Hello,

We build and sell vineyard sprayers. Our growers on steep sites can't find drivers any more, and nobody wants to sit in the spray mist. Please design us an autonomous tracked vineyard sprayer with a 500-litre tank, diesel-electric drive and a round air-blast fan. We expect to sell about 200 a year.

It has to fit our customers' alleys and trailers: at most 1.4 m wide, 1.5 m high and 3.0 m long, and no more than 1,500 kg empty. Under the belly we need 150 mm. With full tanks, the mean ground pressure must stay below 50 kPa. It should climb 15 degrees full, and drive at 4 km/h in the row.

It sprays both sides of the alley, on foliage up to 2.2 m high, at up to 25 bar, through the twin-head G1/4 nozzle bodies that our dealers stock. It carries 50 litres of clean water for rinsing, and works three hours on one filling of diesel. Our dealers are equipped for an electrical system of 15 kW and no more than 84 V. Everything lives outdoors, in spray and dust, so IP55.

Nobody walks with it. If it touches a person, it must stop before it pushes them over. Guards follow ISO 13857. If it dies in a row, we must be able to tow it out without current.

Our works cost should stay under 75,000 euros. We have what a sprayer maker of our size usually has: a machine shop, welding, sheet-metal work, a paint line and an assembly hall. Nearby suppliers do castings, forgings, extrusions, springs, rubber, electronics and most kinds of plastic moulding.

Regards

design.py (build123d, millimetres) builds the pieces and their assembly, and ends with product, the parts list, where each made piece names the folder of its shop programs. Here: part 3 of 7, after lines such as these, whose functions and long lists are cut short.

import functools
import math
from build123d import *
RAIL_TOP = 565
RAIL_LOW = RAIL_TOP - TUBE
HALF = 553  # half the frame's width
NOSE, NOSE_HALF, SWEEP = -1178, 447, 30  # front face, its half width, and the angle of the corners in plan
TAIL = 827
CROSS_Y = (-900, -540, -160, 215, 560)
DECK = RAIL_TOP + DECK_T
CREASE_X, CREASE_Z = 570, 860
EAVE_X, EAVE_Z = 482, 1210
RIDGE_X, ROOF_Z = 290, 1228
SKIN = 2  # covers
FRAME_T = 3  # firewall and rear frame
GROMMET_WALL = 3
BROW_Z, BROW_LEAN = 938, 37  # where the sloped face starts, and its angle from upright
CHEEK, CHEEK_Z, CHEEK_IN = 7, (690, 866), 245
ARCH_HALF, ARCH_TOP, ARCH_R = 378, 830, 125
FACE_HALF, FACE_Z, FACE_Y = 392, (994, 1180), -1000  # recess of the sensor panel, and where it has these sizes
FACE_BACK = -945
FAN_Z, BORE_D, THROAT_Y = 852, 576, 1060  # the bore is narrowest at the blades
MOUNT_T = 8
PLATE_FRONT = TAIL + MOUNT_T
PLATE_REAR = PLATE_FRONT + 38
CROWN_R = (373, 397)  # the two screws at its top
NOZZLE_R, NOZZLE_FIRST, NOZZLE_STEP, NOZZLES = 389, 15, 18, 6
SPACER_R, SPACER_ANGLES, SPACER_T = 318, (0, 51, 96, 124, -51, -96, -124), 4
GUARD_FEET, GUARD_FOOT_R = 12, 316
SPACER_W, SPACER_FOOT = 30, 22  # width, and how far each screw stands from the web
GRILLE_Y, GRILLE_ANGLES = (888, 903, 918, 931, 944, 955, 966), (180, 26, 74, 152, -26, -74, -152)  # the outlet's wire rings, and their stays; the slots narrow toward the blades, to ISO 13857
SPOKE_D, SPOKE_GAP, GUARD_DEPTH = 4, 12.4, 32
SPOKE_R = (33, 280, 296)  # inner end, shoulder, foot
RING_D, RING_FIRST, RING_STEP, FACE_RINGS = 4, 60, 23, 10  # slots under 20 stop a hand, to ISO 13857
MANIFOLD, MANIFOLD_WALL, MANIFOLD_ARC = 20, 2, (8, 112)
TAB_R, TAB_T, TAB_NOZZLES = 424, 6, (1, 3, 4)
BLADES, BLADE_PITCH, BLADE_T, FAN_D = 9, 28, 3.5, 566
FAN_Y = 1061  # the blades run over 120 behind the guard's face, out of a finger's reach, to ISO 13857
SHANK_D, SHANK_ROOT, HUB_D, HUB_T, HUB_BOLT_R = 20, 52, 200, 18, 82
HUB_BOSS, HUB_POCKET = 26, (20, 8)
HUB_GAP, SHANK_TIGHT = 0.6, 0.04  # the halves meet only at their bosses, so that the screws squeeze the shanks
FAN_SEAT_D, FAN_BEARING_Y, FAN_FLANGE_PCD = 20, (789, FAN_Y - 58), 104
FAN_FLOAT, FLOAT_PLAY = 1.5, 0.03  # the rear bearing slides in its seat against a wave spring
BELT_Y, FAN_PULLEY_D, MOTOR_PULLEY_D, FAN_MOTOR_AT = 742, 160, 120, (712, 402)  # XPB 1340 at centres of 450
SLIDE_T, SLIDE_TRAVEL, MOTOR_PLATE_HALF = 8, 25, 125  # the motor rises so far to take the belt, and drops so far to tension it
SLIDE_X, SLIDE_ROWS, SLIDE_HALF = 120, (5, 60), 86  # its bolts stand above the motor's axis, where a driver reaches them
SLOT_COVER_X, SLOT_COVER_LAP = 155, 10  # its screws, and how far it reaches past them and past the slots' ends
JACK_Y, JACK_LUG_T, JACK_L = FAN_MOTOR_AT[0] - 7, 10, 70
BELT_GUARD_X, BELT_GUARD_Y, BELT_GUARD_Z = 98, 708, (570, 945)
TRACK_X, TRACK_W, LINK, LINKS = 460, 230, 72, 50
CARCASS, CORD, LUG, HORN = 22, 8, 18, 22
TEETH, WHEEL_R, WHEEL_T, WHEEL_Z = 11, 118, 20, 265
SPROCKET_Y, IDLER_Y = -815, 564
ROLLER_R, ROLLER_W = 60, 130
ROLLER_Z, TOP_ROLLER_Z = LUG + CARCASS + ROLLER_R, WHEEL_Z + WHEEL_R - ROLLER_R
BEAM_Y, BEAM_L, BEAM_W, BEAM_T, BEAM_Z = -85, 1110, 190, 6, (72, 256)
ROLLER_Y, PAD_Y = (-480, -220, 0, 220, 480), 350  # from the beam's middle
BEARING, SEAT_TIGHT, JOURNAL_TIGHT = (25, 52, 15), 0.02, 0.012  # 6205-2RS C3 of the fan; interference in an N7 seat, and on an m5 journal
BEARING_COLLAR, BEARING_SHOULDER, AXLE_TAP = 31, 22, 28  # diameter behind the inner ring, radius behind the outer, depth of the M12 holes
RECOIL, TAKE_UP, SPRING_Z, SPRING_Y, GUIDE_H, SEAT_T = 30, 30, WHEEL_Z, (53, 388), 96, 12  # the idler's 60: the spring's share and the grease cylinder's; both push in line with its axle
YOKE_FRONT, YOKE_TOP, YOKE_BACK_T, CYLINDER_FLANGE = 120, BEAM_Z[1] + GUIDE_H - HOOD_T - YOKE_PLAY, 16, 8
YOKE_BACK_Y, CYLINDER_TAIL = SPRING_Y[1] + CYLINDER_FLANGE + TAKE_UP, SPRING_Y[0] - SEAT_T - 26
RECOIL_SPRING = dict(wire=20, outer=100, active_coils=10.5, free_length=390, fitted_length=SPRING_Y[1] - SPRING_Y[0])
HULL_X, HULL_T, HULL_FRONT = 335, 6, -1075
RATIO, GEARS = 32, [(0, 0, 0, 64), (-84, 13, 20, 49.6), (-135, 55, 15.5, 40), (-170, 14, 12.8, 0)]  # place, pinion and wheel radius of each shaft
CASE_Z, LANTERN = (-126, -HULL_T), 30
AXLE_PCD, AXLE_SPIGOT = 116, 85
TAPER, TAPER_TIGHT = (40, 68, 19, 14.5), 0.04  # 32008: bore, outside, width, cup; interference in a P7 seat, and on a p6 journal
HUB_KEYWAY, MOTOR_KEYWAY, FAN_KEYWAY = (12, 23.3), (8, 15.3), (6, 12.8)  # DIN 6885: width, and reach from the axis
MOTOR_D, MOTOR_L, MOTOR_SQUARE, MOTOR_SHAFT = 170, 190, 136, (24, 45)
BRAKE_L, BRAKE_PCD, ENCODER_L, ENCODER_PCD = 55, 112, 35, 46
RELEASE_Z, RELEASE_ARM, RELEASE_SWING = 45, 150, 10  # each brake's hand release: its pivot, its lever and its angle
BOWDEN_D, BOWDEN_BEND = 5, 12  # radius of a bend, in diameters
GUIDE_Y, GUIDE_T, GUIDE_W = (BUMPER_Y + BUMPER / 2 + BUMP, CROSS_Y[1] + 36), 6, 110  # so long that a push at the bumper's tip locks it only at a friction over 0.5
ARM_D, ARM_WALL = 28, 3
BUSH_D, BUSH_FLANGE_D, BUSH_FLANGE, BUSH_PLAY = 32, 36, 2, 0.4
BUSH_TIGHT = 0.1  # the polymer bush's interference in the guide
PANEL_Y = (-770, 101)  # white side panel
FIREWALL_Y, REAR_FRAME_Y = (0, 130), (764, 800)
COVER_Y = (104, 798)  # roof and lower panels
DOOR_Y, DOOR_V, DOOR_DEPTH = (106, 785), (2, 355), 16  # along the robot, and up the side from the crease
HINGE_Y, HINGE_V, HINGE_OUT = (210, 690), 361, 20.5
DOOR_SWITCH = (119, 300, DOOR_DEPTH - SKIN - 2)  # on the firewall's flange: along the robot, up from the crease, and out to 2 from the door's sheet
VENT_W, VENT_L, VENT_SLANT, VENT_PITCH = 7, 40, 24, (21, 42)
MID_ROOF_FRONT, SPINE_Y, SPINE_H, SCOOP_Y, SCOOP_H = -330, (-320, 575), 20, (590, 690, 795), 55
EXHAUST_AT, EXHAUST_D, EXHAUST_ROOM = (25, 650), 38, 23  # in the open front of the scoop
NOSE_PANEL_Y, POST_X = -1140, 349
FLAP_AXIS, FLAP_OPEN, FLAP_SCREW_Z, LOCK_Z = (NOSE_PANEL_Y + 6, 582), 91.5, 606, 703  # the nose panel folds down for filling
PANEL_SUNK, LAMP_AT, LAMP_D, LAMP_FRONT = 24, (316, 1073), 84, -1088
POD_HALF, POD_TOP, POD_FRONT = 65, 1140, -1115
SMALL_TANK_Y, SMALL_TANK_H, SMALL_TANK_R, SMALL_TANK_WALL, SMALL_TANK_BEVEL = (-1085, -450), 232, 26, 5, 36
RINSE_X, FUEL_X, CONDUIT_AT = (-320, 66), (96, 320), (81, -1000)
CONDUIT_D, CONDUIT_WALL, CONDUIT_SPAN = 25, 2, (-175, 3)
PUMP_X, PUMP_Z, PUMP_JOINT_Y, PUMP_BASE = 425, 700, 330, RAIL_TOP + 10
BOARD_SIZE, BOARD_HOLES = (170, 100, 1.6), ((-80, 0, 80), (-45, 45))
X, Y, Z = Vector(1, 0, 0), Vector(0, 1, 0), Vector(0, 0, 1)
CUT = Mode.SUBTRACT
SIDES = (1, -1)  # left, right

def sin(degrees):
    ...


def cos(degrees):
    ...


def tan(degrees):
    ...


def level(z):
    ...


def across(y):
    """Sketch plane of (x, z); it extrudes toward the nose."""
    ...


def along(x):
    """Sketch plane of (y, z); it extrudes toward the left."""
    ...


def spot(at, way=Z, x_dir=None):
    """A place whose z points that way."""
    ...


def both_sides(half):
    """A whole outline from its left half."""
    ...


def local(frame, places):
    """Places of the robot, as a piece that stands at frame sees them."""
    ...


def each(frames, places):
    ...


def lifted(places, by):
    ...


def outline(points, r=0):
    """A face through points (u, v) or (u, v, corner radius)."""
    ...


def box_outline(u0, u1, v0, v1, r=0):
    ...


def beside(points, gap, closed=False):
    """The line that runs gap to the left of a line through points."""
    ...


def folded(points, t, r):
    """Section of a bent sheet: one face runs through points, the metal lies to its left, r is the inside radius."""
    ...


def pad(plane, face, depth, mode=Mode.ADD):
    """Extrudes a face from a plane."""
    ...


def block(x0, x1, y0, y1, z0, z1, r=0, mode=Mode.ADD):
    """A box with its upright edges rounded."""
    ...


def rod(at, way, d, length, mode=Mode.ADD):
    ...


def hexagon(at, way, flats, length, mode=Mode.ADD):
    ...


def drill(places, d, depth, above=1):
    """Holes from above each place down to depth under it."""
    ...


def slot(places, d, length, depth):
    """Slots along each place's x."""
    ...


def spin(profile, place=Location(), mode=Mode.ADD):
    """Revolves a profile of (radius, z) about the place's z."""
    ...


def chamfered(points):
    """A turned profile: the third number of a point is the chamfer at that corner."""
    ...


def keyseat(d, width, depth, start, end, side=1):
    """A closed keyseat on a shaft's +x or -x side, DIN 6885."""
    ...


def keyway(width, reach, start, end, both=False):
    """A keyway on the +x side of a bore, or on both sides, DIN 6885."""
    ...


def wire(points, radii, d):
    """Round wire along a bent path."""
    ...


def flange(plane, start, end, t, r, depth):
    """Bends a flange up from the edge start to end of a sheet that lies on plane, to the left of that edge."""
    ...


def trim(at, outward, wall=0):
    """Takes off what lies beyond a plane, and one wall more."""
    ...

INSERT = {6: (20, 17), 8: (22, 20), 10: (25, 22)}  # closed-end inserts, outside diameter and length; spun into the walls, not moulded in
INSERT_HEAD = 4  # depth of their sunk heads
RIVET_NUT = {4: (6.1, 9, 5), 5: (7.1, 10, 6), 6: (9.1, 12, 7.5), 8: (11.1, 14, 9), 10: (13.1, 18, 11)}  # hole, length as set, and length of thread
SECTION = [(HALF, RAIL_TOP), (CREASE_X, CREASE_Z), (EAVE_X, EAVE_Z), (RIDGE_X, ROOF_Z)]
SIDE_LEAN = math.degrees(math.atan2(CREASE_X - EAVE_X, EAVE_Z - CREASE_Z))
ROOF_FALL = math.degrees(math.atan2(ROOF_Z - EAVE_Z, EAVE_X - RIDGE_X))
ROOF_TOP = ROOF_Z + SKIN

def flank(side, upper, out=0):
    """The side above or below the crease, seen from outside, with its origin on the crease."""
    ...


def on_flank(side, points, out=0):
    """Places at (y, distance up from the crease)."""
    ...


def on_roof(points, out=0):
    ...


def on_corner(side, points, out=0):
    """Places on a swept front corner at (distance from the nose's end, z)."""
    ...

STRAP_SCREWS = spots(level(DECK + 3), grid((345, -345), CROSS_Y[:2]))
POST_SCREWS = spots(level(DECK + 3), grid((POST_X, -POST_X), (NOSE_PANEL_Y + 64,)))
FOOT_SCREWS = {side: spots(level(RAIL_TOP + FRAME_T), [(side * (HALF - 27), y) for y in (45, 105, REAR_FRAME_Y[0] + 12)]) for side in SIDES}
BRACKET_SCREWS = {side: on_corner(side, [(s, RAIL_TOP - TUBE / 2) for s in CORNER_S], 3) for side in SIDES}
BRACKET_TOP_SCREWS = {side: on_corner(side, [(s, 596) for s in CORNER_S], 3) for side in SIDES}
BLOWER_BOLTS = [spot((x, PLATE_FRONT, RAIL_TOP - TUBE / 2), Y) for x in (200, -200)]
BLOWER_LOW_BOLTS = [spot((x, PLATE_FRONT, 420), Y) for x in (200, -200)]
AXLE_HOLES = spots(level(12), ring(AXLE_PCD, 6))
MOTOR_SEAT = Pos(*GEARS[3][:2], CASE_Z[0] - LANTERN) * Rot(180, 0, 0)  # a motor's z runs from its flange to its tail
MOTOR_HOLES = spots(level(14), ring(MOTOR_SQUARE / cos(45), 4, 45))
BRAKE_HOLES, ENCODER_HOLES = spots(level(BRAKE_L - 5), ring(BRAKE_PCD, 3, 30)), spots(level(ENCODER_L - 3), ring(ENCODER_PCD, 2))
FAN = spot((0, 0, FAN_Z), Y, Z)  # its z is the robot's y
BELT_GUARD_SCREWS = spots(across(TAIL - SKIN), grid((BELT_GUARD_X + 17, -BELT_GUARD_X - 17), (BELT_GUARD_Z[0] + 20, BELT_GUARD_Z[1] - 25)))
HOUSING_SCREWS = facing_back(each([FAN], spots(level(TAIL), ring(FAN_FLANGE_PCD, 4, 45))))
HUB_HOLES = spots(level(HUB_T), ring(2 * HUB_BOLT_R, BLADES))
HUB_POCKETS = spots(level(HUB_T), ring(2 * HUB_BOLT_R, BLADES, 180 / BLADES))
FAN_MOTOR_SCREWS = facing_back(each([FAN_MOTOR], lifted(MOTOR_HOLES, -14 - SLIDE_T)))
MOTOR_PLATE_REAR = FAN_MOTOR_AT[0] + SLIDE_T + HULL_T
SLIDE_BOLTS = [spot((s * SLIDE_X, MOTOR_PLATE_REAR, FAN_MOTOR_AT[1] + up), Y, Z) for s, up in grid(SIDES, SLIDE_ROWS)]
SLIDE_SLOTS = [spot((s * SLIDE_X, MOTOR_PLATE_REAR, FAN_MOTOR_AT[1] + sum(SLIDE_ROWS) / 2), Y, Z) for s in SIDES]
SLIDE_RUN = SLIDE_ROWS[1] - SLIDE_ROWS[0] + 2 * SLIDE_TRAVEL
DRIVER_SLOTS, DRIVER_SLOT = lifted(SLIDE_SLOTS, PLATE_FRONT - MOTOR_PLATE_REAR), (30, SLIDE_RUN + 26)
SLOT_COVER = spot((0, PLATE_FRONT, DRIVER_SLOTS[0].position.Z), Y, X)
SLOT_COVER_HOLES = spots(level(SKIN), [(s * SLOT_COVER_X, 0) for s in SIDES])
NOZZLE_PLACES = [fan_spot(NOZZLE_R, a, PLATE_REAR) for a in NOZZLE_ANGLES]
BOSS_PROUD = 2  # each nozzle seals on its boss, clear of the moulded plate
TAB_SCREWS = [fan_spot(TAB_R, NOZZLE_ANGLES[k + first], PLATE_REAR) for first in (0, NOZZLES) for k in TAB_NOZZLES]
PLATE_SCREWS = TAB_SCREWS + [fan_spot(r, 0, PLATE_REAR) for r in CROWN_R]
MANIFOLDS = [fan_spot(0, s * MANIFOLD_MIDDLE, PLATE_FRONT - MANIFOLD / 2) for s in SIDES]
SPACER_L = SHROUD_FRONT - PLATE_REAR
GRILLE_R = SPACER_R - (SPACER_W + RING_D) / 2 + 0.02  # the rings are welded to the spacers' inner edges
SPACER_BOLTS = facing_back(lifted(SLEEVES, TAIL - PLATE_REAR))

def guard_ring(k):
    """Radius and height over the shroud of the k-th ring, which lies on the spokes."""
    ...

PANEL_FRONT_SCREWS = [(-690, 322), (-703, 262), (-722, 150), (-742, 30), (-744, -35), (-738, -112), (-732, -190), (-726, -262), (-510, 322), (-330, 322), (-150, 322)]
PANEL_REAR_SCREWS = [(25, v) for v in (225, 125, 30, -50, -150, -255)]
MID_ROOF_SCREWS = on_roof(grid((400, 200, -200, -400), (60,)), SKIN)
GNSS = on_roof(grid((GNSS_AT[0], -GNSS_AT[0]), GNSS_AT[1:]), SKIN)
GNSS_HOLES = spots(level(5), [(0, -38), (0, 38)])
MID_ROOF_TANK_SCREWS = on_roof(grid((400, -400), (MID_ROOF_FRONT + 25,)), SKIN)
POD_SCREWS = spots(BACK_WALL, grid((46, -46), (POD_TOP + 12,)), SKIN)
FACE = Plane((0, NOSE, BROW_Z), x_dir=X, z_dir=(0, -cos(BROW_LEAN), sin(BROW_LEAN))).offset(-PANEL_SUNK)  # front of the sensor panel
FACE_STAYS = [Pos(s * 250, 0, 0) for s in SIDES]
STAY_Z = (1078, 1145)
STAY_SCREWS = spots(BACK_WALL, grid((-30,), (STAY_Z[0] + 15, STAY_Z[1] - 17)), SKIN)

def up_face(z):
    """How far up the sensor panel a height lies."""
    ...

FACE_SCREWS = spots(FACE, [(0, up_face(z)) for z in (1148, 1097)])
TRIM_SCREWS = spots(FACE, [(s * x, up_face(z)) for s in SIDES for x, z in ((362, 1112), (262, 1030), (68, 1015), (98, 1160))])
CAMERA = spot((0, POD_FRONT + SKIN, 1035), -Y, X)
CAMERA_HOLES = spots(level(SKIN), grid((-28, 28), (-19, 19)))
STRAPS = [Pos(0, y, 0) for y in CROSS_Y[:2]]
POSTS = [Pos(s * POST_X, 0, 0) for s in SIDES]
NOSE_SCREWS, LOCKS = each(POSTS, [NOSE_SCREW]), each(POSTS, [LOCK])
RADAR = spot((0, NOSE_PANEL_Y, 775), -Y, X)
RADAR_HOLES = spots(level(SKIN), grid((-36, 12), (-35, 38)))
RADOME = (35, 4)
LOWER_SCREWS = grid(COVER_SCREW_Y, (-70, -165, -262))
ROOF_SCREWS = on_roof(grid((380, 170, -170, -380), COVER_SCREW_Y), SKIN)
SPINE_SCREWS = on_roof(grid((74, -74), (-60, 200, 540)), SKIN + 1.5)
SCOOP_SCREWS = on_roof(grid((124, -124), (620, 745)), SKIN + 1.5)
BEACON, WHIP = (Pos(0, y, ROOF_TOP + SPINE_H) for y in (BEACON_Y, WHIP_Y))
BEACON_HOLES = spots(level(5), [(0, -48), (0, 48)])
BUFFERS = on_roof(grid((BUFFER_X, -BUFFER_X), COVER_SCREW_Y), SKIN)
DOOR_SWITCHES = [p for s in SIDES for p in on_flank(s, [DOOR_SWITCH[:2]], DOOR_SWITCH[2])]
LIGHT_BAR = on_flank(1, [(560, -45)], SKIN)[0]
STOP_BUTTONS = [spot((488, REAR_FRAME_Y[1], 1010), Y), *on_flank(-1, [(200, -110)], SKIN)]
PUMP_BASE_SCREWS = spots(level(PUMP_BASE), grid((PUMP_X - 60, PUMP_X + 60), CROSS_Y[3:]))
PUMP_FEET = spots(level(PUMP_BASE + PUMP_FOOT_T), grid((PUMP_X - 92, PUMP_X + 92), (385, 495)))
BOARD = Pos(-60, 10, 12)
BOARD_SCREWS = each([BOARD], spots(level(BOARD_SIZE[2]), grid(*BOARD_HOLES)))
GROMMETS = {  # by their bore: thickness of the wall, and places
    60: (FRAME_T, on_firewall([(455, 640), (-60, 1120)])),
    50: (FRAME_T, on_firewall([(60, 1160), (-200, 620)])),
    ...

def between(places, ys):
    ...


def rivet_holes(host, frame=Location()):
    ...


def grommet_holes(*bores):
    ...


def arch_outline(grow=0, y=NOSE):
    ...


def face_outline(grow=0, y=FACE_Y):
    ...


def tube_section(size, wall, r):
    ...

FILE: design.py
# ---------------------------------------------------------------- blower


def make_blower_mount():
    with BuildPart() as mount:
        with BuildSketch(across(PLATE_FRONT)):
            with Locations((0, FAN_Z)):
                Circle(355)
            add(box_outline(-245, 245, 392, FAN_Z, 20))
            add(box_outline(-22, 22, FAN_Z, FAN_Z + CROWN_R[1] + 15, 10))
            with Locations((0, FAN_Z)):
                Circle(40.25, mode=CUT)
                with PolarLocations(195, 6):
                    Circle(75, mode=CUT)
        extrude(amount=MOUNT_T)
        drill(BLOWER_BOLTS + BLOWER_LOW_BOLTS, 13.5, 10)
        drill(SPACER_BOLTS, 9, 10)
        slot(DRIVER_SLOTS, *DRIVER_SLOT, MOUNT_T + 1)
        drill(HOUSING_SCREWS, 11, 10)
        drill(BELT_GUARD_SCREWS + each([SLOT_COVER], SLOT_COVER_HOLES), 6, SKIN + MOUNT_T + 1)
        drill(PLATE_SCREWS[len(TAB_SCREWS):], 6, PLATE_REAR - TAIL + 1)
    return mount.part


def make_belt_guard():
    """Covers the fan's pulley and the belt above the hull."""
    half, front, (low, top) = BELT_GUARD_X, BELT_GUARD_Y, BELT_GUARD_Z
    web = Plane((0, front, 0), x_dir=-X, z_dir=Y)
    with BuildPart() as guard:
        pad(level(low), folded(both_sides([(half + 30, TAIL - SKIN), (half, TAIL - SKIN), (half, front)])[::-1], SKIN, SKIN), top - low)
        flange(web, (half - 2 * SKIN - 1, top), (2 * SKIN + 1 - half, top), SKIN, SKIN, TAIL - front - 4)
        drill(BELT_GUARD_SCREWS, 6.6, 3)
    return guard.part


def make_slot_cover():
    """Shuts the two slots for the slide's bolts, behind which the belt runs."""
    half, high = SLOT_COVER_X + SLOT_COVER_LAP, DRIVER_SLOT[1] / 2 + SLOT_COVER_LAP
    with BuildPart() as cover:
        block(-half, half, -high, high, 0, SKIN, 8)
        drill(SLOT_COVER_HOLES, 6.6, SKIN + 1)
    return cover.part


def make_fan_bearing_housing():
    (front, rear), seat, width = FAN_BEARING_Y, (BEARING[1] - SEAT_TIGHT) / 2, BEARING[2]
    slip = (BEARING[1] + FLOAT_PLAY) / 2
    with BuildPart() as housing:
        spin(chamfered([(40, front, 1), (40, PLATE_FRONT), (62, PLATE_FRONT, 1), (62, PLATE_FRONT + 18, 1), (38, PLATE_FRONT + 18), (38, rear, 1), (slip, rear, 0.8), (slip, rear - width - FAN_FLOAT), (20, rear - width - FAN_FLOAT), (20, front + width), (seat, front + width), (seat, front, 0.8)]))
        drill(local(FAN, HOUSING_SCREWS), 10, MOUNT_T + 19)
    return housing.part


PULLEY_W = 30
FAN_SHAFT_ENDS = (BELT_Y - PULLEY_W / 2 + 1, FAN_Y + HUB_BOSS - 1)
FAN_JOURNAL = BEARING[0] + JOURNAL_TIGHT
FAN_STEPS = (BELT_Y + PULLEY_W / 2 + 1, FAN_BEARING_Y[0] + BEARING[2], FAN_BEARING_Y[1] - BEARING[2], FAN_Y - HUB_BOSS - 1)  # the outer two stand back, so that the end screws clamp sleeves and inner rings
FAN_KEYS = [(FAN_SEAT_D, 6, 3.5, BELT_Y - 11, BELT_Y + 11), (FAN_SEAT_D, 6, 3.5, FAN_Y - 20, FAN_Y + 20)]


def make_fan_shaft():
    (front, rear), seat, journal = FAN_SHAFT_ENDS, FAN_SEAT_D / 2 - 0.02, FAN_JOURNAL / 2
    steps = FAN_STEPS
    with BuildPart() as shaft:
        spin(chamfered([(0, front), (seat, front, 1), (seat, steps[0]), (journal, steps[0], 0.5), (journal, steps[1]), (BEARING_COLLAR / 2, steps[1]), (BEARING_COLLAR / 2, steps[2]), (journal, steps[2]), (journal, steps[3], 0.5), (seat, steps[3]), (seat, rear, 1), (0, rear)]))
        for key in FAN_KEYS:
            keyseat(*key)
        drill([spot((0, 0, front), -Z), Pos(0, 0, rear)], 8, 20)
    return shaft.part


def belt_groove(d):
    """Flanks and floor of an SPB groove at that datum diameter."""
    return [(d / 2 + 3.5, -7 - 3.5 * tan(18)), (d / 2 - 14, -7 + 14 * tan(18)), (d / 2 - 14, 7 - 14 * tan(18)), (d / 2 + 3.5, 7 + 3.5 * tan(18))]


def pulley(d, bore, key):
    half, rim = PULLEY_W / 2, d / 2 + 3.5
    with BuildPart() as part:
        spin(chamfered([(rim, -half, 1), *belt_groove(d), (rim, half, 1), (bore / 2, half, 0.5), (bore / 2, -half, 0.5)]))
        keyway(*key, -half, half)
    return part.part


def make_fan_pulley():
    return pulley(FAN_PULLEY_D, FAN_SEAT_D, FAN_KEYWAY)


def make_motor_pulley():
    return pulley(MOTOR_PULLEY_D, MOTOR_SHAFT[0], MOTOR_KEYWAY)


def make_shaft_washer():
    with BuildPart() as washer:
        spin([(4.5, 0), (18, 0), (18, 4), (4.5, 4)])
    return washer.part


def make_fan_motor_plate():
    """Stands across the hull; the motor's slide is clamped through its slots."""
    z, inside, plane = FAN_MOTOR_AT[1], HULL_X - HULL_T, across(MOTOR_PLATE_REAR)
    with BuildPart() as plate:
        pad(plane, box_outline(-inside, inside, z - MOTOR_PLATE_HALF, z + MOTOR_PLATE_HALF), HULL_T)
        pad(plane, box_outline(-84, 84, z - 79 - SLIDE_TRAVEL, z + 79 + SLIDE_TRAVEL, 12), HULL_T, CUT)
        slot(SLIDE_SLOTS, 11, SLIDE_RUN + 11, HULL_T + 1)
        for s in SIDES:
            pad(plane, box_outline(*sorted((s * 160, s * 308)), z - 70, z + 100, 20), HULL_T, CUT)
    return plate.part


def make_motor_slide():
    (y, z), half = FAN_MOTOR_AT, SLIDE_X + 22
    with BuildPart() as plate:
        pad(across(y + SLIDE_T), box_outline(-half, half, z - SLIDE_HALF, z + SLIDE_HALF, 20), SLIDE_T)
        rod((0, y, z), Y, 60, SLIDE_T, CUT)
        drill(FAN_MOTOR_SCREWS, 11, SLIDE_T + 1)
        drill(SLIDE_BOLTS, 10, HULL_T + SLIDE_T + 1)
    return plate.part


def make_jack_lug():
    """Its screw presses the motor down."""
    with BuildPart() as lug:
        block(-30, 30, -14, MOTOR_PLATE_REAR - HULL_T - JACK_Y, 0, JACK_LUG_T, 4)
        rod((0, 0, 0), Z, 10, JACK_LUG_T, CUT)
    return lug.part

def make_fan_hub():
    """One half: two of them, face to face, grip the blades' shanks."""
    with BuildPart() as hub:
        spin(chamfered([(34, 0), (38, HUB_GAP / 2), (HUB_D / 2, HUB_GAP / 2), (HUB_D / 2, HUB_T, 2), (66, HUB_T), (34, HUB_BOSS), (FAN_SEAT_D / 2, HUB_BOSS, 0.5), (FAN_SEAT_D / 2, 0, 0.5)]))
        with PolarLocations(0, BLADES):
            with Locations(spot((SHANK_ROOT, 0, 0), X)):
                Cylinder(SHANK_D / 2, HUB_D / 2, align=(Align.CENTER, Align.CENTER, Align.MIN), mode=CUT)
                Sphere(SHANK_D / 2, mode=CUT)
        keyway(*FAN_KEYWAY, 0, HUB_BOSS)
        drill(HUB_HOLES, 6.6, HUB_T + 1)
        drill(HUB_POCKETS, *HUB_POCKET)
    return hub.part


BLADE_CAMBER = 190  # radius of its section
BLADE_HOLE = Rot(-BLADE_PITCH, 0, 0) * Pos(HUB_BOLT_R, 0, 12)


def blade_core(more):
    """The hollow of the shank, and so much more beyond its root."""
    with BuildPart() as core:
        spin([(0, SHANK_ROOT - more), (7.8 + more * tan(1), SHANK_ROOT - more), (6.7, 112), (3.6, 144, 3.5), (0, 144)], spot((0, 0, 0), X, Z))
    return core.part


def blade_blank():
    """The blade as it would be without its cored shank and cross hole; x is radial."""
    tip, shank = FAN_D / 2 - 4, (SHANK_D + SHANK_TIGHT) / 2
    with BuildPart() as blade:
        with BuildSketch(along(HUB_D / 2)):
            with Locations((0, -BLADE_CAMBER)):
                Circle(BLADE_CAMBER + BLADE_T / 2)
                Circle(BLADE_CAMBER - BLADE_T / 2, mode=CUT)
        extrude(amount=FAN_D / 2)
        pad(level(-30), outline([(HUB_D / 2 + 5, -30, 10), (150, -56, 60), (tip - 2, -46, 12), (tip + 3, 0, 300), (tip - 2, 46, 12), (150, 56, 60), (HUB_D / 2 + 5, 30, 10)]), 40, Mode.INTERSECT)
        spin([(0, SHANK_ROOT), (shank, SHANK_ROOT), (shank, 112), (6.4, 147, 6.3), (0, 147)], spot((0, 0, 0), X, Z))
    return blade.part


def make_fan_blade():
    with BuildPart() as blade:
        add(blade_blank())
        add(blade_core(1), mode=CUT)
        drill([BLADE_HOLE], 6.2, 24)
    return blade.part


def make_spacer():
    foot = SPACER_FOOT + 12
    with BuildPart() as spacer:
        pad(along(-SPACER_W / 2), folded([(-foot, 0), (SPACER_T / 2, 0), (SPACER_T / 2, SPACER_L - SPACER_T), (foot, SPACER_L - SPACER_T)], SPACER_T, 4), SPACER_W)
        rod((0, -SPACER_FOOT, 0), Z, 9, SPACER_T, CUT)
        rod((0, SPACER_FOOT, SPACER_L), -Z, 9, SPACER_T, CUT)
    return spacer.part


def make_grille_ring():
    with BuildPart() as hoop:
        Torus(GRILLE_R, RING_D / 2)
    return hoop.part


def make_grille_stay():
    """Keeps the rings from being pushed apart between two spacers; it is square, so that each weld has a flat to lie on."""
    with BuildPart() as stay:
        block(-RING_D / 2, RING_D / 2, -RING_D / 2, RING_D / 2, 0, GRILLE_Y[-1] - GRILLE_Y[0] + 2 * RING_D)
    return stay.part


def spoke_path():
    """A hairpin from the centre out, down to the shroud, round its screw and back; with the radius at each corner."""
    inner, shoulder, foot = SPOKE_R
    high, low, half = GUARD_DEPTH - SPOKE_D / 2, SPOKE_D / 2, SPOKE_GAP / 2
    leg = [(inner, high, 0), (shoulder, high, 8), (foot, low, 8), (GUARD_FOOT_R + half, low, half)]
    points = [(r, s * half, z) for s in SIDES for r, z, _ in leg[::s]]
    return points, [p[2] for s in SIDES for p in leg[::s]]


def make_guard_spoke():
    with BuildPart() as spoke:
        wire(*spoke_path(), SPOKE_D)
    return spoke.part


def make_guard_ring(k):
    with BuildPart() as hoop:
        Torus(guard_ring(k)[0], RING_D / 2)
    return hoop.part


def make_guard_disc():
    with BuildPart() as disc:
        rod((0, 0, 0), Z, 84, 2)
    return disc.part


def make_manifold():
    """Square tube rolled to the circle of the nozzles, about its middle."""
    half = (MANIFOLD_ARC[1] - MANIFOLD_ARC[0]) / 2
    with BuildPart() as manifold:
        revolve(Rot(0, 0, -half) * Pos(NOZZLE_R, 0, 0) * (Plane.XZ * tube_section(MANIFOLD, MANIFOLD_WALL, MANIFOLD_WALL)), Axis.Z, 2 * half)
        drill(local(MANIFOLDS[0], NOZZLE_PLACES[:NOZZLES]), 8.5, PLATE_REAR - PLATE_FRONT + 4)
    return manifold.part


def make_manifold_cap():
    with BuildPart() as cap:
        block(-MANIFOLD / 2, MANIFOLD / 2, -MANIFOLD / 2, MANIFOLD / 2, 0, 2, 2)
    return cap.part


def make_manifold_tab():
    with BuildPart() as tab:
        pad(Plane.XY, outline([(NOZZLE_R + MANIFOLD / 2 - TAB_R, -10), (11, -10, 8), (11, 10, 8), (NOZZLE_R + MANIFOLD / 2 - TAB_R, 10)]), TAB_T)
        rod((0, 0, 0), Z, 6, TAB_T, CUT)
    return tab.part


G14, BOSS_TAP = (13.15, 1.337), 16  # G1/4: major diameter and pitch; depth of its hole


def make_nozzle_boss():
    length = PLATE_REAR - PLATE_FRONT + BOSS_PROUD
    with BuildPart() as boss:
        spin(chamfered([(4.25, -length), (9, -length, 0.5), (9, 0, 0.5), (G14[0] / 2, 0), (G14[0] / 2, -BOSS_TAP), (4.25, -BOSS_TAP)]))
    return boss.part


# ---------------------------------------------------------------- covers


def side_panel(side):
    front, rear = PANEL_Y
    low, top = -290, 343
    face = [tuple(flank(side, v > 0).from_local_coords((0, v)))[::2] for v in (low, 0, top)]
    with BuildPart() as panel:
        pad(across(rear), folded(face[::-side], SKIN, 3), rear - front)
        for upper, cut in ((True, [(front - 1, 8), (front + 60, top + 1), (front - 1, top + 1)]), (True, [(40, 255, 6), (rear + 9, 255), (rear + 9, top + 9), (40, top + 9)]), (False, [(front - 1, -8), (front + 26, low - 1), (front - 1, low - 1)])):
            pad(flank(side, upper, -1), outline([(side * y, *rest) for y, *rest in cut]), 4, CUT)
        slot(on_flank(side, PANEL_FRONT_SCREWS, SKIN), 6.6, 10, 3)  # the tank grows along them
        drill(on_flank(side, PANEL_REAR_SCREWS, SKIN), 6.6, 3)
    return panel.part


def make_left_side_panel():
    return side_panel(1)


def make_right_side_panel():
    return side_panel(-1)


def corner_bracket(side):
    """Guards the tank's corner, which shows through its window."""
    low, top = RAIL_LOW - 8, CHEEK_Z[0] - 18
    gap = 1.5  # the short leg stands off, so that the bend clears the frame's corner
    face = [(side * (NOSE_HALF - 30), NOSE - gap), (side * (NOSE_HALF - gap * tan(SWEEP)), NOSE - gap), (side * (NOSE_HALF + 206 * sin(SWEEP)), NOSE + 206 * cos(SWEEP))]
    with BuildPart() as bracket:
        pad(level(low), folded(face[::-side], 3, 3), top - low)
        pad(Plane(on_corner(side, [(120, 608)], -1)[0]), box_outline(-46, 46, -32, 32, 8), 5, CUT)
        drill(BRACKET_SCREWS[side], 9, 4)
        slot(BRACKET_TOP_SCREWS[side], 9, 13, 4)
    return bracket.part


def make_left_corner_bracket():
    return corner_bracket(1)


def make_right_corner_bracket():
    return corner_bracket(-1)


def make_nose_panel():
    with BuildPart() as panel:
        pad(across(NOSE_PANEL_Y), outline(arch_outline(-3, NOSE_PANEL_Y)), SKIN)
        trim((0, 0, FLAP_AXIS[1] - 4), -Z)
        drill(NOSE_SCREWS, 6.6, 3)
        drill(LOCKS, 6.3, 3)
        drill(each([RADAR], RADAR_HOLES), 4.5, 3)
        pad(Plane(RADAR * Pos(*RADOME)), box_outline(-14, 14, -14, 14, 3), SKIN, CUT)
    return panel.part


def make_nose_post():
    """The nose panel shuts against it, and a lock's tongue turns in behind it."""
    y = NOSE_PANEL_Y
    with BuildPart() as post:
        pad(along(-13), folded([(y, LOCK_Z - 10), (y, 660), (y + 40, 620), (y + 40, DECK), (y + 80, DECK)], 3, 3), 26)
        drill(local(POSTS[0], POST_SCREWS[:1]), 6.6, 4)
    return post.part


def make_tank_strap():
    half, top = FUEL_X[1] + 1, DECK + SMALL_TANK_H
    with BuildPart() as strap:
        pad(across(15), folded(both_sides([(-half - 38, DECK), (-half, DECK), (-half, top - SMALL_TANK_BEVEL), (-half + SMALL_TANK_BEVEL, top)]), 3, 4), 30)
        drill(local(STRAPS[0], STRAP_SCREWS[::2]), 9, 4)
    return strap.part


def make_conduit():
    """Leads the nose's cables down through the tank."""
    with BuildPart() as pipe:
        spin([(CONDUIT_D / 2 - wall, z) for wall, ends in ((0, CONDUIT_SPAN), (CONDUIT_WALL, CONDUIT_SPAN[::-1])) for z in ends])
    return pipe.part


def make_sensor_panel():
    with BuildPart() as panel:
        pad(FACE, outline([(x, up_face(z + 0.6), r) for x, z, r in face_outline(-5.5)]), -SKIN)
        for s in SIDES:
            half, middle = LAMP_D / 2 + 1.5, up_face(LAMP_AT[1] + 0.6)
            pad(FACE, box_outline(s * LAMP_AT[0] - half, s * LAMP_AT[0] + half, middle - half - 13, middle + half + 13, half), -SKIN, CUT)
        pad(FACE, outline(both_sides([(x, up_face(z)) for x, z in ((45, FACE_Z[0] - 20), (45, POD_TOP - 78), (POD_HALF + 2, POD_TOP - 78), (POD_HALF + 2, POD_TOP + 4))]), 3), -SKIN, CUT)
        drill(each(FACE_STAYS, FACE_SCREWS) + TRIM_SCREWS, 5.5, 3)
    return panel.part


def make_panel_stay():
    """A web on edge, with one flange behind the sensor panel and one on the tank."""
    (low, high), web, edge, rear = STAY_Z, along(-14), FACE.offset(-3 * SKIN), FACE_BACK - 2 * SKIN
    toe, brow = (tuple(edge.from_local_coords((0, (z - edge.origin.Z) / cos(BROW_LEAN))))[1:] for z in (low, high + 8))
    with BuildPart() as stay:
        pad(web, outline([toe, (rear, low), (rear, high), brow]), SKIN)
        flange(web, brow, toe, SKIN, SKIN, 23)
        flange(Plane(web.offset(SKIN).origin, x_dir=-Y, z_dir=-X), (-rear, high), (-rear, low), SKIN, SKIN, 30)
        drill(STAY_SCREWS, 6.6, 3)
        rivet_holes("Panel stay-1", FACE_STAYS[0])
    return stay.part


def make_sensor_pod():
    """Carries the lidar on its top and the camera behind its tongue."""
    bend, top = 2 * SKIN, Plane((0, 0, POD_TOP), x_dir=-X, z_dir=-Z)
    half, front, rear = POD_HALF - bend, POD_FRONT + bend, FACE_BACK - bend
    with BuildPart() as pod:
        pad(top, box_outline(-half, half, front, rear), SKIN)
        flange(top, (-half + 1, front), (half - 1, front), SKIN, SKIN, POD_TOP - FACE_Z[0] - 10)
        flange(top, (half, front + 1), (half, rear - 30), SKIN, SKIN, 74)
        flange(top, (-half, rear - 30), (-half, front + 1), SKIN, SKIN, 74)
        flange(level(POD_TOP - SKIN), (half - 1, rear), (-half + 1, rear), SKIN, SKIN, 26)
        for s in SIDES:
            pad(across(POD_FRONT + 3), box_outline(*sorted((s * 42, s * 70)), FACE_Z[0], POD_TOP - 74), 4, CUT)
        drill([CAMERA * Pos(0, 0, SKIN)], 25, 3)
        drill(each([CAMERA], CAMERA_HOLES), 4.5, 3)
        rivet_holes("Sensor pod-1")
        drill(POD_SCREWS, 6.6, 3)
        grommet_holes(10)
    return pod.part


def end_frame(plane, depth):
    """A web to the body's section with a flange along each edge and two feet."""
    web = beside(both_sides(SECTION), 2 * FRAME_T, True)
    pad(plane, outline(web), FRAME_T)
    for a, b in zip(map(Vector, web), map(Vector, web[1:])):
        ease = (b - a).normalized() * 1.5
        flange(plane, a + ease, b - ease, FRAME_T, FRAME_T, depth)
    (outer, low), inner = web[0], HALF - 52
    flange(plane, (inner, low), (outer - 2, low), FRAME_T, FRAME_T, depth)
    flange(plane, (2 - outer, low), (-inner, low), FRAME_T, FRAME_T, depth)


def make_firewall():
    with BuildPart() as wall:
        end_frame(Plane((0, FIREWALL_Y[0], 0), x_dir=-X, z_dir=Y), FIREWALL_Y[1] - FIREWALL_Y[0])
        drill(between(FOOT_SCREWS[1] + FOOT_SCREWS[-1], FIREWALL_Y), 9, 4)
        drill(lifted(DOOR_SWITCHES, -DOOR_SWITCH[2]), 12.5, FRAME_T + 1)
        rivet_holes("Firewall-1")
        grommet_holes(60, 50, 40)
    return wall.part


def make_rear_frame():
    with BuildPart() as frame:
        end_frame(across(REAR_FRAME_Y[1]), REAR_FRAME_Y[1] - REAR_FRAME_Y[0])
        pad(across(REAR_FRAME_Y[1]), outline(both_sides([(HALF - 54, RAIL_TOP - 5), (HALF - 50, CREASE_Z), (425, 1155, 6)])), FRAME_T, CUT)
        drill(between(FOOT_SCREWS[1] + FOOT_SCREWS[-1], REAR_FRAME_Y), 9, 4)
        rivet_holes("Rear frame-1")
        drill(STOP_BUTTONS[:1], 22.5, 4)
        drill([spot((x, REAR_FRAME_Y[1], 1183), Y) for x in (405, 310, -310, -405)], 12.5, 4)
    return frame.part


def make_mid_roof():
    edge = (EAVE_X - 14, EAVE_Z + 14 * tan(ROOF_FALL))
    with BuildPart() as roof:
        pad(across(PANEL_Y[1]), folded(both_sides([edge, SECTION[3]])[::-1], SKIN, 3), PANEL_Y[1] - MID_ROOF_FRONT)
        drill(MID_ROOF_SCREWS + MID_ROOF_TANK_SCREWS, 6.6, 3)
        drill(each(GNSS, GNSS_HOLES), 6.6, 8)
        rivet_holes("Mid roof-1")
        grommet_holes(40, 10)
    return roof.part


def make_roof():
    """Its edges are turned down between the two frames, behind the doors."""
    front, rear = COVER_Y
    lip = tuple(flank(1, True, -SKIN).from_local_coords((0, HINGE_V - 26)))[::2]
    eave = (EAVE_X - SKIN / cos(SIDE_LEAN), EAVE_Z + SKIN / cos(SIDE_LEAN) * tan(ROOF_FALL))
    with BuildPart() as roof:
        pad(across(rear), folded(both_sides([lip, eave, SECTION[3]])[::-1], SKIN, 2), rear - front)
        for s, (y0, y1) in [(s, ys) for s in SIDES for ys in ((front - 1, FIREWALL_Y[1] + 2), (REAR_FRAME_Y[0] - 2, rear + 1))]:
            pad(Plane(on_roof([(s * (EAVE_X - 8), 0)], 5)[0].position, x_dir=Y, z_dir=(s * sin(ROOF_FALL), 0, cos(ROOF_FALL))), box_outline(y0, y1, *sorted((0, -s * 40))), -50, CUT)
        drill(ROOF_SCREWS + BUFFERS, 5.5, 3)
        rivet_holes("Roof-1")
        block(-60, 60, SCOOP_Y[1] + 18, REAR_FRAME_Y[0] - 6, ROOF_Z - 1, ROOF_TOP + 1, 15, CUT)  # air way under the scoop's top
        drill([Pos(*EXHAUST_AT, ROOF_TOP)], EXHAUST_D + 2 * EXHAUST_ROOM, SKIN + 1)
    return roof.part


def hat(top, foot, brim, height):
    """Section of a channel with two brims that lies on the roof."""
    low = ROOF_TOP
    return folded(both_sides([(-brim, low), (-foot, low), (-top, low + height - 1.5)]), 1.5, 2)


def make_roof_spine():
    """Covers the leads of beacon and antennas."""
    with BuildPart() as spine:
        pad(across(SPINE_Y[1]), hat(52, 60, 86, SPINE_H), SPINE_Y[1] - SPINE_Y[0])
        drill(SPINE_SCREWS, 5.5, 2)
        drill(each([BEACON], BEACON_HOLES), 4.5, 8)
        drill([BEACON], 14, 2)
        drill([WHIP], 6.5, 2)
    return spine.part


def make_air_scoop():
    """The tail pipe stands in its open front; its back wall keeps the hot air off the blower."""
    front, crest, rear = SCOOP_Y
    top, foot = 72, 108
    slope = Vector(top - foot, 0, SCOOP_H - 1.5)
    with BuildPart() as scoop:
        pad(across(rear), hat(top, foot, 138, SCOOP_H), rear - front)
        block(-top - 6, top + 6, front - 1, crest, ROOF_TOP + SCOOP_H - 10, ROOF_TOP + SCOOP_H + 1, mode=CUT)
        for s in SIDES:
            wall = Plane((s * foot, 0, ROOF_TOP), x_dir=Y * s, z_dir=(s * slope.Z, 0, -slope.X)).offset(-3)
            pad(wall, outline([(s * (front - 1), 5), (s * crest, slope.length - 14), (s * crest, slope.length), (s * (front - 1), slope.length)]), 8, CUT)
        crown = Plane((0, 0, ROOF_TOP + SCOOP_H), x_dir=-X, z_dir=-Z)
        flange(crown, (top - 3, rear), (3 - top, rear), 1.5, 2, 6)
        pad(across(rear + 3.5), outline(both_sides([(foot - 2, ROOF_TOP + 1), (top + 2, ROOF_TOP + SCOOP_H - 6)])), 1.5)
        drill(SCOOP_SCREWS, 5.5, 2)
    return scoop.part


def lower_panel(side):
    front, rear = COVER_Y
    low, top = -293, -6
    inside = Plane(flank(side, False, SKIN).origin, x_dir=-Y * side, z_dir=-flank(side, False).z_dir)
    ends = sorted((-side * (FIREWALL_Y[1] + 2), -side * (REAR_FRAME_Y[0] - 2)))
    pad(inside, box_outline(*sorted((-side * front, -side * rear)), low, top), SKIN)
    flange(inside, (ends[1], top), (ends[0], top), SKIN, SKIN, 22)
    drill(on_flank(side, LOWER_SCREWS, SKIN), 5.5, 3)


def make_left_lower_panel():
    with BuildPart() as panel:
        lower_panel(1)
        pad(flank(1, False), outline([(430, -300), (745, -300), (745, -150, 20), (480, -150, 20)]), SKIN, CUT)
        pad(flank(1, False), box_outline(140, 148, -110, -70, 4), SKIN, CUT)
        rivet_holes("Left lower panel-1")
        drill([LIGHT_BAR], 9, 3)
    return panel.part


def make_right_lower_panel():
    with BuildPart() as panel:
        lower_panel(-1)
        pad(flank(-1, False), box_outline(-760, -752, -135, -95, 4), SKIN, CUT)
        drill(STOP_BUTTONS[1:], 22.5, 3)
        rivet_holes("Right lower panel-1")
    return panel.part


def door_tray(side, vented):
    """A shallow tray with slanted vents wherever vented(y, v) holds."""
    outside = flank(side, True, DOOR_DEPTH)
    inside = Plane(outside.origin, x_dir=-Y * side, z_dir=-outside.z_dir)
    (u0, u1), (v0, v1) = sorted(-side * y for y in DOOR_Y), DOOR_V
    web = beside([(u0, v0), (u1, v0), (u1, v1), (u0, v1)], 2 * SKIN, True)
    pad(inside, outline(web), SKIN)
    for a, b in zip(map(Vector, web), map(Vector, web[1:] + web[:1])):
        ease = (b - a).normalized() * 0.5
        flange(inside, a + ease, b - ease, SKIN, SKIN, DOOR_DEPTH)
    slots = [(DOOR_Y[0] + VENT_PITCH[0] * (i + j % 2 / 2), 85 + VENT_PITCH[1] * j) for i in range(33) for j in range(6)]
    with BuildSketch(outside) as vents:
        with Locations([(side * y, v) for y, v in slots if vented(y, v)]):
            SlotOverall(VENT_L, VENT_W, rotation=90 - VENT_SLANT)
    extrude(vents.sketch, amount=-SKIN, mode=CUT)


def make_left_door():
    with BuildPart() as part:
        door_tray(1, lambda y, v: 165 < y < 440 - v * 0.4)
        pad(flank(1, True, DOOR_DEPTH), outline([(465, 108), (510, 42), (605, 108)], 6), -SKIN, CUT)  # finger grip
        rivet_holes("Left door-1")
    return part.part


def make_right_door():
    with BuildPart() as part:
        door_tray(-1, lambda y, v: 150 < y < 750)
        drill(on_flank(-1, [(y, 333) for y in (600, 621, 642)], DOOR_DEPTH), 13, 3)
        rivet_holes("Right door-1")
    return part.part


def make_pump_base():
    with BuildPart() as base:
        block(PUMP_X - 108, PUMP_X + 108, CROSS_Y[3] - 22, CROSS_Y[4] + 22, RAIL_TOP, PUMP_BASE, 12)
        drill(PUMP_BASE_SCREWS, 9, 11)
        drill(PUMP_FEET, 8, 21)
    return base.part


def make_control_board():
    length, width, thick = BOARD_SIZE
    with BuildPart() as board:
        block(-length / 2, length / 2, -width / 2, width / 2, 0, thick)
        drill(local(BOARD, BOARD_SCREWS), 3.2, 2)
    return board.part


# ---------------------------------------------------------------- standard parts

PITCH = {3: 0.5, 4: 0.7, 5: 0.8, 6: 1, 8: 1.25, 10: 1.5, 12: 1.75, 16: 2, 20: 2.5}
FLATS = {4: 7, 5: 8, 6: 10, 8: 13, 10: 16, 12: 18, 16: 24, 20: 30}
HEX_HEAD = {6: 4, 8: 5.3, 10: 6.4, 12: 7.5}
CAP_HEAD = {3: (5.5, 2.5), 4: (7, 3), 5: (8.5, 4), 6: (10, 5), 8: (13, 6), 10: (16, 8), 12: (18, 10)}  # diameter, key
BUTTON_HEAD = {4: (7.6, 2.2, 2.5), 5: (9.5, 2.75, 3), 6: (10.5, 3.3, 4), 8: (14, 4.4, 5)}  # diameter, height, key


def make_hex_bolt(d, length):
    with BuildPart() as bolt:
        hexagon((0, 0, 0), Z, FLATS[d], HEX_HEAD[d])
        rod((0, 0, 0), -Z, d, length)
    return bolt.part


def make_cap_screw(d, length):
    head, key = CAP_HEAD[d]
    with BuildPart() as screw:
        spin([(0, -length), (d / 2, -length), (d / 2, 0), (head / 2, 0), (head / 2, d), (0, d)])
        hexagon((0, 0, d), -Z, key, 0.55 * d, CUT)
    return screw.part


def make_button_screw(d, length):
    head, height, key = BUTTON_HEAD[d]
    with BuildPart() as screw:
        spin([(0, -length), (d / 2, -length), (d / 2, 0), (head / 2, 0), (head / 2, 0.3 * height), (0.65 * key, height), (0, height)])
        hexagon((0, 0, height), -Z, key, 0.6 * height, CUT)
    return screw.part


def make_sunk_screw(d, length):
    head = 1.12 * d
    with BuildPart() as screw:
        spin([(0, -length), (d / 2, -length), (d / 2, d / 2 - head), (head, 0), (0, 0)])
        hexagon((0, 0, 0), -Z, BUTTON_HEAD[d][2], 0.4 * d, CUT)
    return screw.part


def make_tapping_screw(d, length):
    head = 0.95 * d
    with BuildPart() as screw:
        spin([(0, -length), (0.1 * d, -length), (d / 2, 0.8 * d - length), (d / 2, 0), (head, 0), (head, 0.48 * d), (0.63 * d, 0.83 * d), (0, 0.83 * d)])
    return screw.part


def make_nut(d, height):
    with BuildPart() as nut:
        hexagon((0, 0, 0), Z, FLATS[d], height)
        rod((0, 0, 0), Z, d, height, CUT)
    return nut.part


def make_nylon_nut(d, height):
    """ISO 10511: the hexagon, and the collar that holds its ring."""
    top = height + max(0.3 * d, 1.8)
    with BuildPart() as nut:
        add(make_nut(d, height))
        spin([(d / 2, height), (0.47 * FLATS[d], height), (0.4 * FLATS[d], top), (d / 2, top)])
    return nut.part


def make_ring(bore, outside, width):
    with BuildPart() as part:
        spin([(bore / 2, 0), (outside / 2, 0), (outside / 2, width), (bore / 2, width)])
    return part.part


def make_pin(d, length):
    with BuildPart() as pin:
        rod((0, 0, 0), Z, d, length)
    return pin.part


def make_insert(d):
    outside, length = INSERT[d]
    with BuildPart() as insert:
        spin([(0, -length), (outside / 2, -length), (outside / 2, -INSERT_HEAD), (outside / 2 + INSERT_HEAD, 0), (d / 2, 0), (d / 2, 1.5 - length), (0, 1.5 - length)])
    return insert.part


def make_rivet_nut(d):
    hole, length, threaded = RIVET_NUT[d]
    with BuildPart() as nut:
        spin([(d / 2, -length), (hole / 2, -length), (hole / 2, 0), (d / 2 + 0.2, 0), (d / 2 + 0.2, threaded - length), (d / 2, threaded - length)])
    return nut.part


def make_grommet(bore):
    wall, inside = GROMMETS[bore][0], bore / 2
    neck, lip = inside + GROMMET_WALL, inside + GROMMET_WALL + 1.5
    with BuildPart() as grommet:
        spin([(inside, 2, 0.9), (lip, 2, 1.5), (lip, 0), (neck, 0), (neck, -wall), (lip, -wall), (lip, -wall - 2, 1.5), (inside, -wall - 2, 0.9)])
    return grommet.part


def make_cable_clip():
    """A rubber-lined loop beside its screw."""
    with BuildPart() as clip:
        block(-12, 7, -6, 6, 0, 2)
        rod((-12, -6, 6), Y, 12, 12)
        rod((-12, -6, 6), Y, 5, 12, CUT)
        rod((0, 0, 0), Z, 5.3, 2, CUT)
    return clip.part


def make_tank_pad():
    """On a strap, squeezed by a tenth: the roof of the tank's tunnel bears on it."""
    with BuildPart() as bar:
        block(-100, 100, -15, 15, DECK + SMALL_TANK_H + 3, ARCH_TOP)
    return bar.part


def make_flanged_bush(bore, outside, length, flange_d, flange_t):
    with BuildPart() as bush:
        spin([(bore / 2, -length), (outside / 2, -length), (outside / 2, 0), (flange_d / 2, 0), (flange_d / 2, flange_t), (bore / 2, flange_t)])
    return bush.part


def make_guide_bush():
    return make_flanged_bush(ARM_D + BUSH_PLAY, BUSH_D + BUSH_TIGHT, GUIDE_T, BUSH_FLANGE_D, BUSH_FLANGE)


def make_key(d, width, depth, start, end):
    """DIN 6885 A, as it lies in its shaft."""
    with BuildPart() as key:
        pad(Plane((d / 2 - depth, 0, (start + end) / 2), x_dir=Z, z_dir=X), box_outline(-(end - start) / 2, (end - start) / 2, -width / 2, width / 2, width / 2), min(width, 8))
    return key.part


def make_taper_cone():
    bore, _, width, _ = TAPER
    with BuildPart() as cone:
        spin([(bore / 2, 0), (28, 0), (31.6, 4.5), (27.9, width - 1), (bore / 2, width - 1)])
    return cone.part


def make_taper_cup():
    _, outside, width, cup = TAPER
    with BuildPart() as part:
        spin([(31.65, width - cup), (outside / 2, width - cup), (outside / 2, width), (27.68, width)])
    return part.part


def make_grease_nipple():
    with BuildPart() as nipple:
        spin([(0, -5.5), (3, -5.5), (3, 3), (2, 5), (3.25, 7.5, 1), (2, 10), (0, 10)])
        hexagon((0, 0, 0), Z, 7, 3)
        rod((0, 0, 10), -Z, 2, 16, CUT)
    return nipple.part


def make_lock_nut():
    """KM8."""
    with BuildPart() as nut:
        spin([(20, 0), (29, 0), (29, 6), (25, 9), (20, 9)])
        with PolarLocations(29, 4):
            Box(5, 6, 20, mode=CUT)
    return nut.part


# ---------------------------------------------------------------- bought: tracks and drives


def belt_line(wheels, grow):
    """The line round wheels (u, v, radius) that stand anticlockwise, grow outside their rims."""
    pairs = list(zip(wheels, wheels[1:] + wheels[:1]))
    leaves = [math.degrees(math.atan2(b[1] - a[1], b[0] - a[0]) - math.acos((a[2] - b[2]) / math.dist(a[:2], b[:2]))) for a, b in pairs]
    rim = lambda wheel, angle: (wheel[0] + (wheel[2] + grow) * cos(angle), wheel[1] + (wheel[2] + grow) * sin(angle))
    edges = []
    for k, (a, b) in enumerate(pairs):
        meets, wrap = leaves[k - 1], (leaves[k] - leaves[k - 1]) % 360
        edges += [Edge.make_three_point_arc(rim(a, meets), rim(a, meets + wrap / 2), rim(a, leaves[k])), Edge.make_line(rim(a, leaves[k]), rim(b, leaves[k]))]
    return Wire(edges)


TRACK_WHEELS = [(SPROCKET_Y, WHEEL_Z, WHEEL_R), (BEAM_Y + ROLLER_Y[0], ROLLER_Z, ROLLER_R), (BEAM_Y + ROLLER_Y[-1], ROLLER_Z, ROLLER_R), (IDLER_Y, WHEEL_Z, WHEEL_R)]


def make_track():
    """Staggered lugs outside, two rows of horns inside, and a hole for a sprocket tooth in each link."""
    half, cords = TRACK_W / 2, along(0) * belt_line(TRACK_WHEELS, CORD)

    def links(shift):
        shares = [(k + shift) / LINKS for k in range(LINKS)]
        return [spot(cords @ t, (cords % t).cross(X), X) * Pos(0, 0, -CORD) for t in shares]

    with BuildPart() as lug:
        pad(along(3), outline([(-25, CARCASS - 5), (25, CARCASS - 5), (11, CARCASS + LUG + 1), (-11, CARCASS + LUG + 1)]), half - 3)
        trim((half, 0, CARCASS), (1, 0, 0.5))
    with BuildPart() as horn:
        pad(along(14), outline([(-14, 3), (-6, -HORN), (6, -HORN), (14, 3)]), 20)
    with BuildPart() as track:
        pad(along(-half), Face(belt_line(TRACK_WHEELS, CARCASS), [belt_line(TRACK_WHEELS, 0)]), TRACK_W)
        with Locations(*links(0.25), *each(links(0.75), [Rot(0, 0, 180)])):
            add(lug.part)
        with Locations(*each(links(0.5), [Location(), Rot(0, 0, 180)])):
            add(horn.part)
        with Locations(*links(0)):
            Box(26, 42, 2 * CARCASS + 2, mode=CUT)
        pad(along(-half - 1), Face(belt_line(TRACK_WHEELS, CARCASS + LUG)), TRACK_W + 2, Mode.INTERSECT)
    return track.part


PISTON_D, PISTON_L, PISTON_STUD = 30, 90, 15


def make_grease_cylinder():
    """Its flange seats the recoil spring, its shoulder ends the recoil, and its tail carries the spring's nut and a button-head nipple."""
    flange_front, stop, tail = SPRING_Y[1], SPRING_Y[0] + RECOIL, CYLINDER_TAIL
    mouth, floor, seat = flange_front + CYLINDER_FLANGE, YOKE_BACK_Y - PISTON_L - TAKE_UP - 2, RECOIL_SPRING["outer"] / 2
    with BuildPart() as barrel:
        spin([(0, tail - 8), (8, tail - 8), (8, tail - 4), (5, tail - 4), (5, tail), (10, tail), (10, stop), (15, stop), (15, floor - 25), (24, floor - 10), (24, flange_front), (seat, flange_front), (seat, mouth), (PISTON_D / 2 + 0.03, mouth), (PISTON_D / 2 + 0.03, floor), (0, floor)])
    return barrel.part


def make_grease_piston():
    with BuildPart() as piston:
        rod((0, 0, YOKE_BACK_Y), -Z, PISTON_D, PISTON_L)
        rod((0, 0, YOKE_BACK_Y), Z, 16, PISTON_STUD)
    return piston.part


STAGE_Z = [(-58, -22), (-84, -62), (-106, -88)]  # faces of the reducer's three stages, from the output back
CASE_X, CASE_Y, CASE_WALL = (-252, 80), (-76, 104), 8
MOTOR_FLANGE = (164, 14)


def motor_flange(x, y, z):
    side, thick = MOTOR_FLANGE
    block(x - side / 2, x + side / 2, y - side / 2, y + side / 2, z, z + thick, 12)

def make_reducer_case():
    (x0, x1), (y0, y1), (z0, z1), wall = CASE_X, CASE_Y, CASE_Z, CASE_WALL
    input_at, face = GEARS[3][:2], CASE_Z[0] - LANTERN
    with BuildPart() as case:
        pad(level(z0), outline([(x0 + 14, y0, 10), (x1, y0, 30), (x1, y1, 30), (x0 + 44, y1, 14), (x0 + 44, y0 + 84, 10), (x0 + 14, y0 + 66, 10)]), z1 - z0)
        for x, y in ((x0, y0), (x0 + 26, y0 + 92), (x0 + 26, y1 - 22)):  # feet for the other ways of mounting
            block(x, x + 40, y, y + 22, z0, z1, 4)
        block(x0 + 44 + wall, x1 - wall, y0 + wall, y1 - wall, z0 + wall, z1 - wall, 22, CUT)
        rod((0, 0, z1), -Z, 134, 15)
        rod((*input_at, z0), -Z, 120, LANTERN)
        motor_flange(*input_at, face)
        rod((0, 0, z0), Z, 50.1, z1 - z0, CUT)
        rod((0, 0, z1), -Z, AXLE_SPIGOT + 0.04, 4.5, CUT)
        for x, y, *_ in GEARS[1:3]:
            rod((x, y, z0 + 3), Z, 20.1, z1 - z0 - 6, CUT)
        rod((*input_at, face), Z, 36.1, LANTERN + wall, CUT)
        rod((*input_at, face), Z, 44, 8, CUT)
        drill(AXLE_HOLES, 10, 12 + HULL_T + 14)
        drill(each([MOTOR_SEAT], MOTOR_HOLES), 10, 2 * MOTOR_FLANGE[1])
        drill([spot((x0, y0 + 11, z), -X) for z in (z0 + 18, z1 - 18)], 10, 14)
    return case.part


def make_reducer_output():
    low, high = STAGE_Z[0]
    with BuildPart() as shaft:
        spin([(17.5, CASE_Z[0]), (25, CASE_Z[0]), (25, CASE_Z[0] + CASE_WALL + 0.1), (29, CASE_Z[0] + CASE_WALL + 0.1), (29, low), (GEARS[0][3], low), (GEARS[0][3], high), (29, high), (29, -21.1), (25, -21.1), (25, -12), (17.5, -12)])
        keyway(10, 20.8, CASE_Z[0], 0)
    return shaft.part


def make_lay_shaft(k):
    with BuildPart() as shaft:
        rod((0, 0, CASE_Z[0] + 3.1), Z, 20, CASE_Z[1] - CASE_Z[0] - 6.2)
        for r, (low, high) in zip(GEARS[k][2:], STAGE_Z[k - 1:]):
            rod((0, 0, low), Z, 2 * r, high - low)
    return shaft.part


def make_reducer_input():
    face, (low, high), (d, length) = CASE_Z[0] - LANTERN, STAGE_Z[2], MOTOR_SHAFT
    with BuildPart() as shaft:
        spin([(d / 2, face + 2), (21, face + 2), (21, face + 7.9), (18, face + 7.9), (18, CASE_Z[0] + CASE_WALL + 0.1), (21, CASE_Z[0] + CASE_WALL + 0.1), (21, low - 1), (GEARS[3][2], low - 1), (GEARS[3][2], high), (0, high), (0, face + length + 1), (d / 2, face + length + 1)])
        keyway(*MOTOR_KEYWAY, face, face + length + 1)
    return shaft.part


MOTOR_PLUG = spot((0, -MOTOR_D / 2 - 24, 70), -Y)


def motor_case(hole):
    """Finned frame with its flange, terminal box and the room of the rotor."""
    thick = MOTOR_FLANGE[1]
    motor_flange(0, 0, 0)
    rod((0, 0, 0), Z, MOTOR_D - 14, MOTOR_L)
    with Locations((0, 0, (MOTOR_L + thick) / 2 + 4)):
        with PolarLocations(MOTOR_D / 2 - 5, 24):
            Box(10, 4, MOTOR_L - thick - 24)
    block(-30, 30, MOTOR_PLUG.position.Y, -70, 36, 104, 5)
    spin([(0, 0), (15.05, 0), (15.05, 24), (46, 24), (46, MOTOR_L - 24), (15.05, MOTOR_L - 24), (15.05, MOTOR_L - 8), (0, MOTOR_L - 8)], mode=CUT)
    drill(MOTOR_HOLES, hole, thick)


def motor_rotor(collar, length):
    """Magnets, journals and the keyed shaft."""
    d = MOTOR_SHAFT[0]
    spin([(0, -length), (d / 2 - 0.01, -length), (d / 2 - 0.01, -collar), (15, -collar), (15, 24.1), (45, 24.1), (45, MOTOR_L - 24.1), (15, MOTOR_L - 24.1), (15, MOTOR_L - 9), (0, MOTOR_L - 9)])
    block(0, d / 2 + 3, -3.99, 3.99, 2 - length, -collar - 3)


def make_drive_stator():
    with BuildPart() as stator:
        motor_case(11)
        rod((0, 0, MOTOR_L), -Z, 22, 10, CUT)
        drill(lifted(BRAKE_HOLES, MOTOR_L), 6, BRAKE_L + 9)
    return stator.part


def make_drive_rotor():
    """Its tail is a hexagon for the brake's disc, and ends in the encoder's magnet."""
    with BuildPart() as rotor:
        motor_rotor(0, MOTOR_SHAFT[1])
        hexagon((0, 0, MOTOR_L - 9), Z, 17, 29)
        rod((0, 0, MOTOR_L), Z, 10, BRAKE_L + 4)
    return rotor.part


BRAKE_PLUG, ENCODER_PLUG = spot((0, -65, 18), -Y), spot((0, -29, 18), -Y)


def make_brake_case():
    with BuildPart() as brake:
        spin([(12, 0), (65, 0), (65, BRAKE_L - 5), (35, BRAKE_L - 5), (35, BRAKE_L), (12, BRAKE_L), (12, 16), (48, 16), (48, 6), (12, 6)])
        block(56, RELEASE_ARM + 10, -12, 12, 0, 8, 4)  # the cable's sheath bears on this arm
        rod((RELEASE_ARM, 0, 0), Z, BOWDEN_D + 1, 8, CUT)
        for s in SIDES:
            rod((0, s * 60, RELEASE_Z), Y * s, 8, 16)
        drill(BRAKE_HOLES, 6.6, BRAKE_L)
        drill(lifted(ENCODER_HOLES, BRAKE_L), 4, ENCODER_L + 9)
    return brake.part


def make_brake_release():
    """A stirrup round the brake that draws its armature off the disc."""
    with BuildPart() as stirrup:
        spin([(68, RELEASE_Z - 8), (74, RELEASE_Z - 8), (74, RELEASE_Z + 8), (68, RELEASE_Z + 8)])
        trim((-10, 0, 0), -X)
        block(70, RELEASE_ARM + 8, -5, 5, RELEASE_Z - 8, RELEASE_Z + 8)
        rod((0, -80, RELEASE_Z), Y, 8.1, 160, CUT)
    return stirrup.part
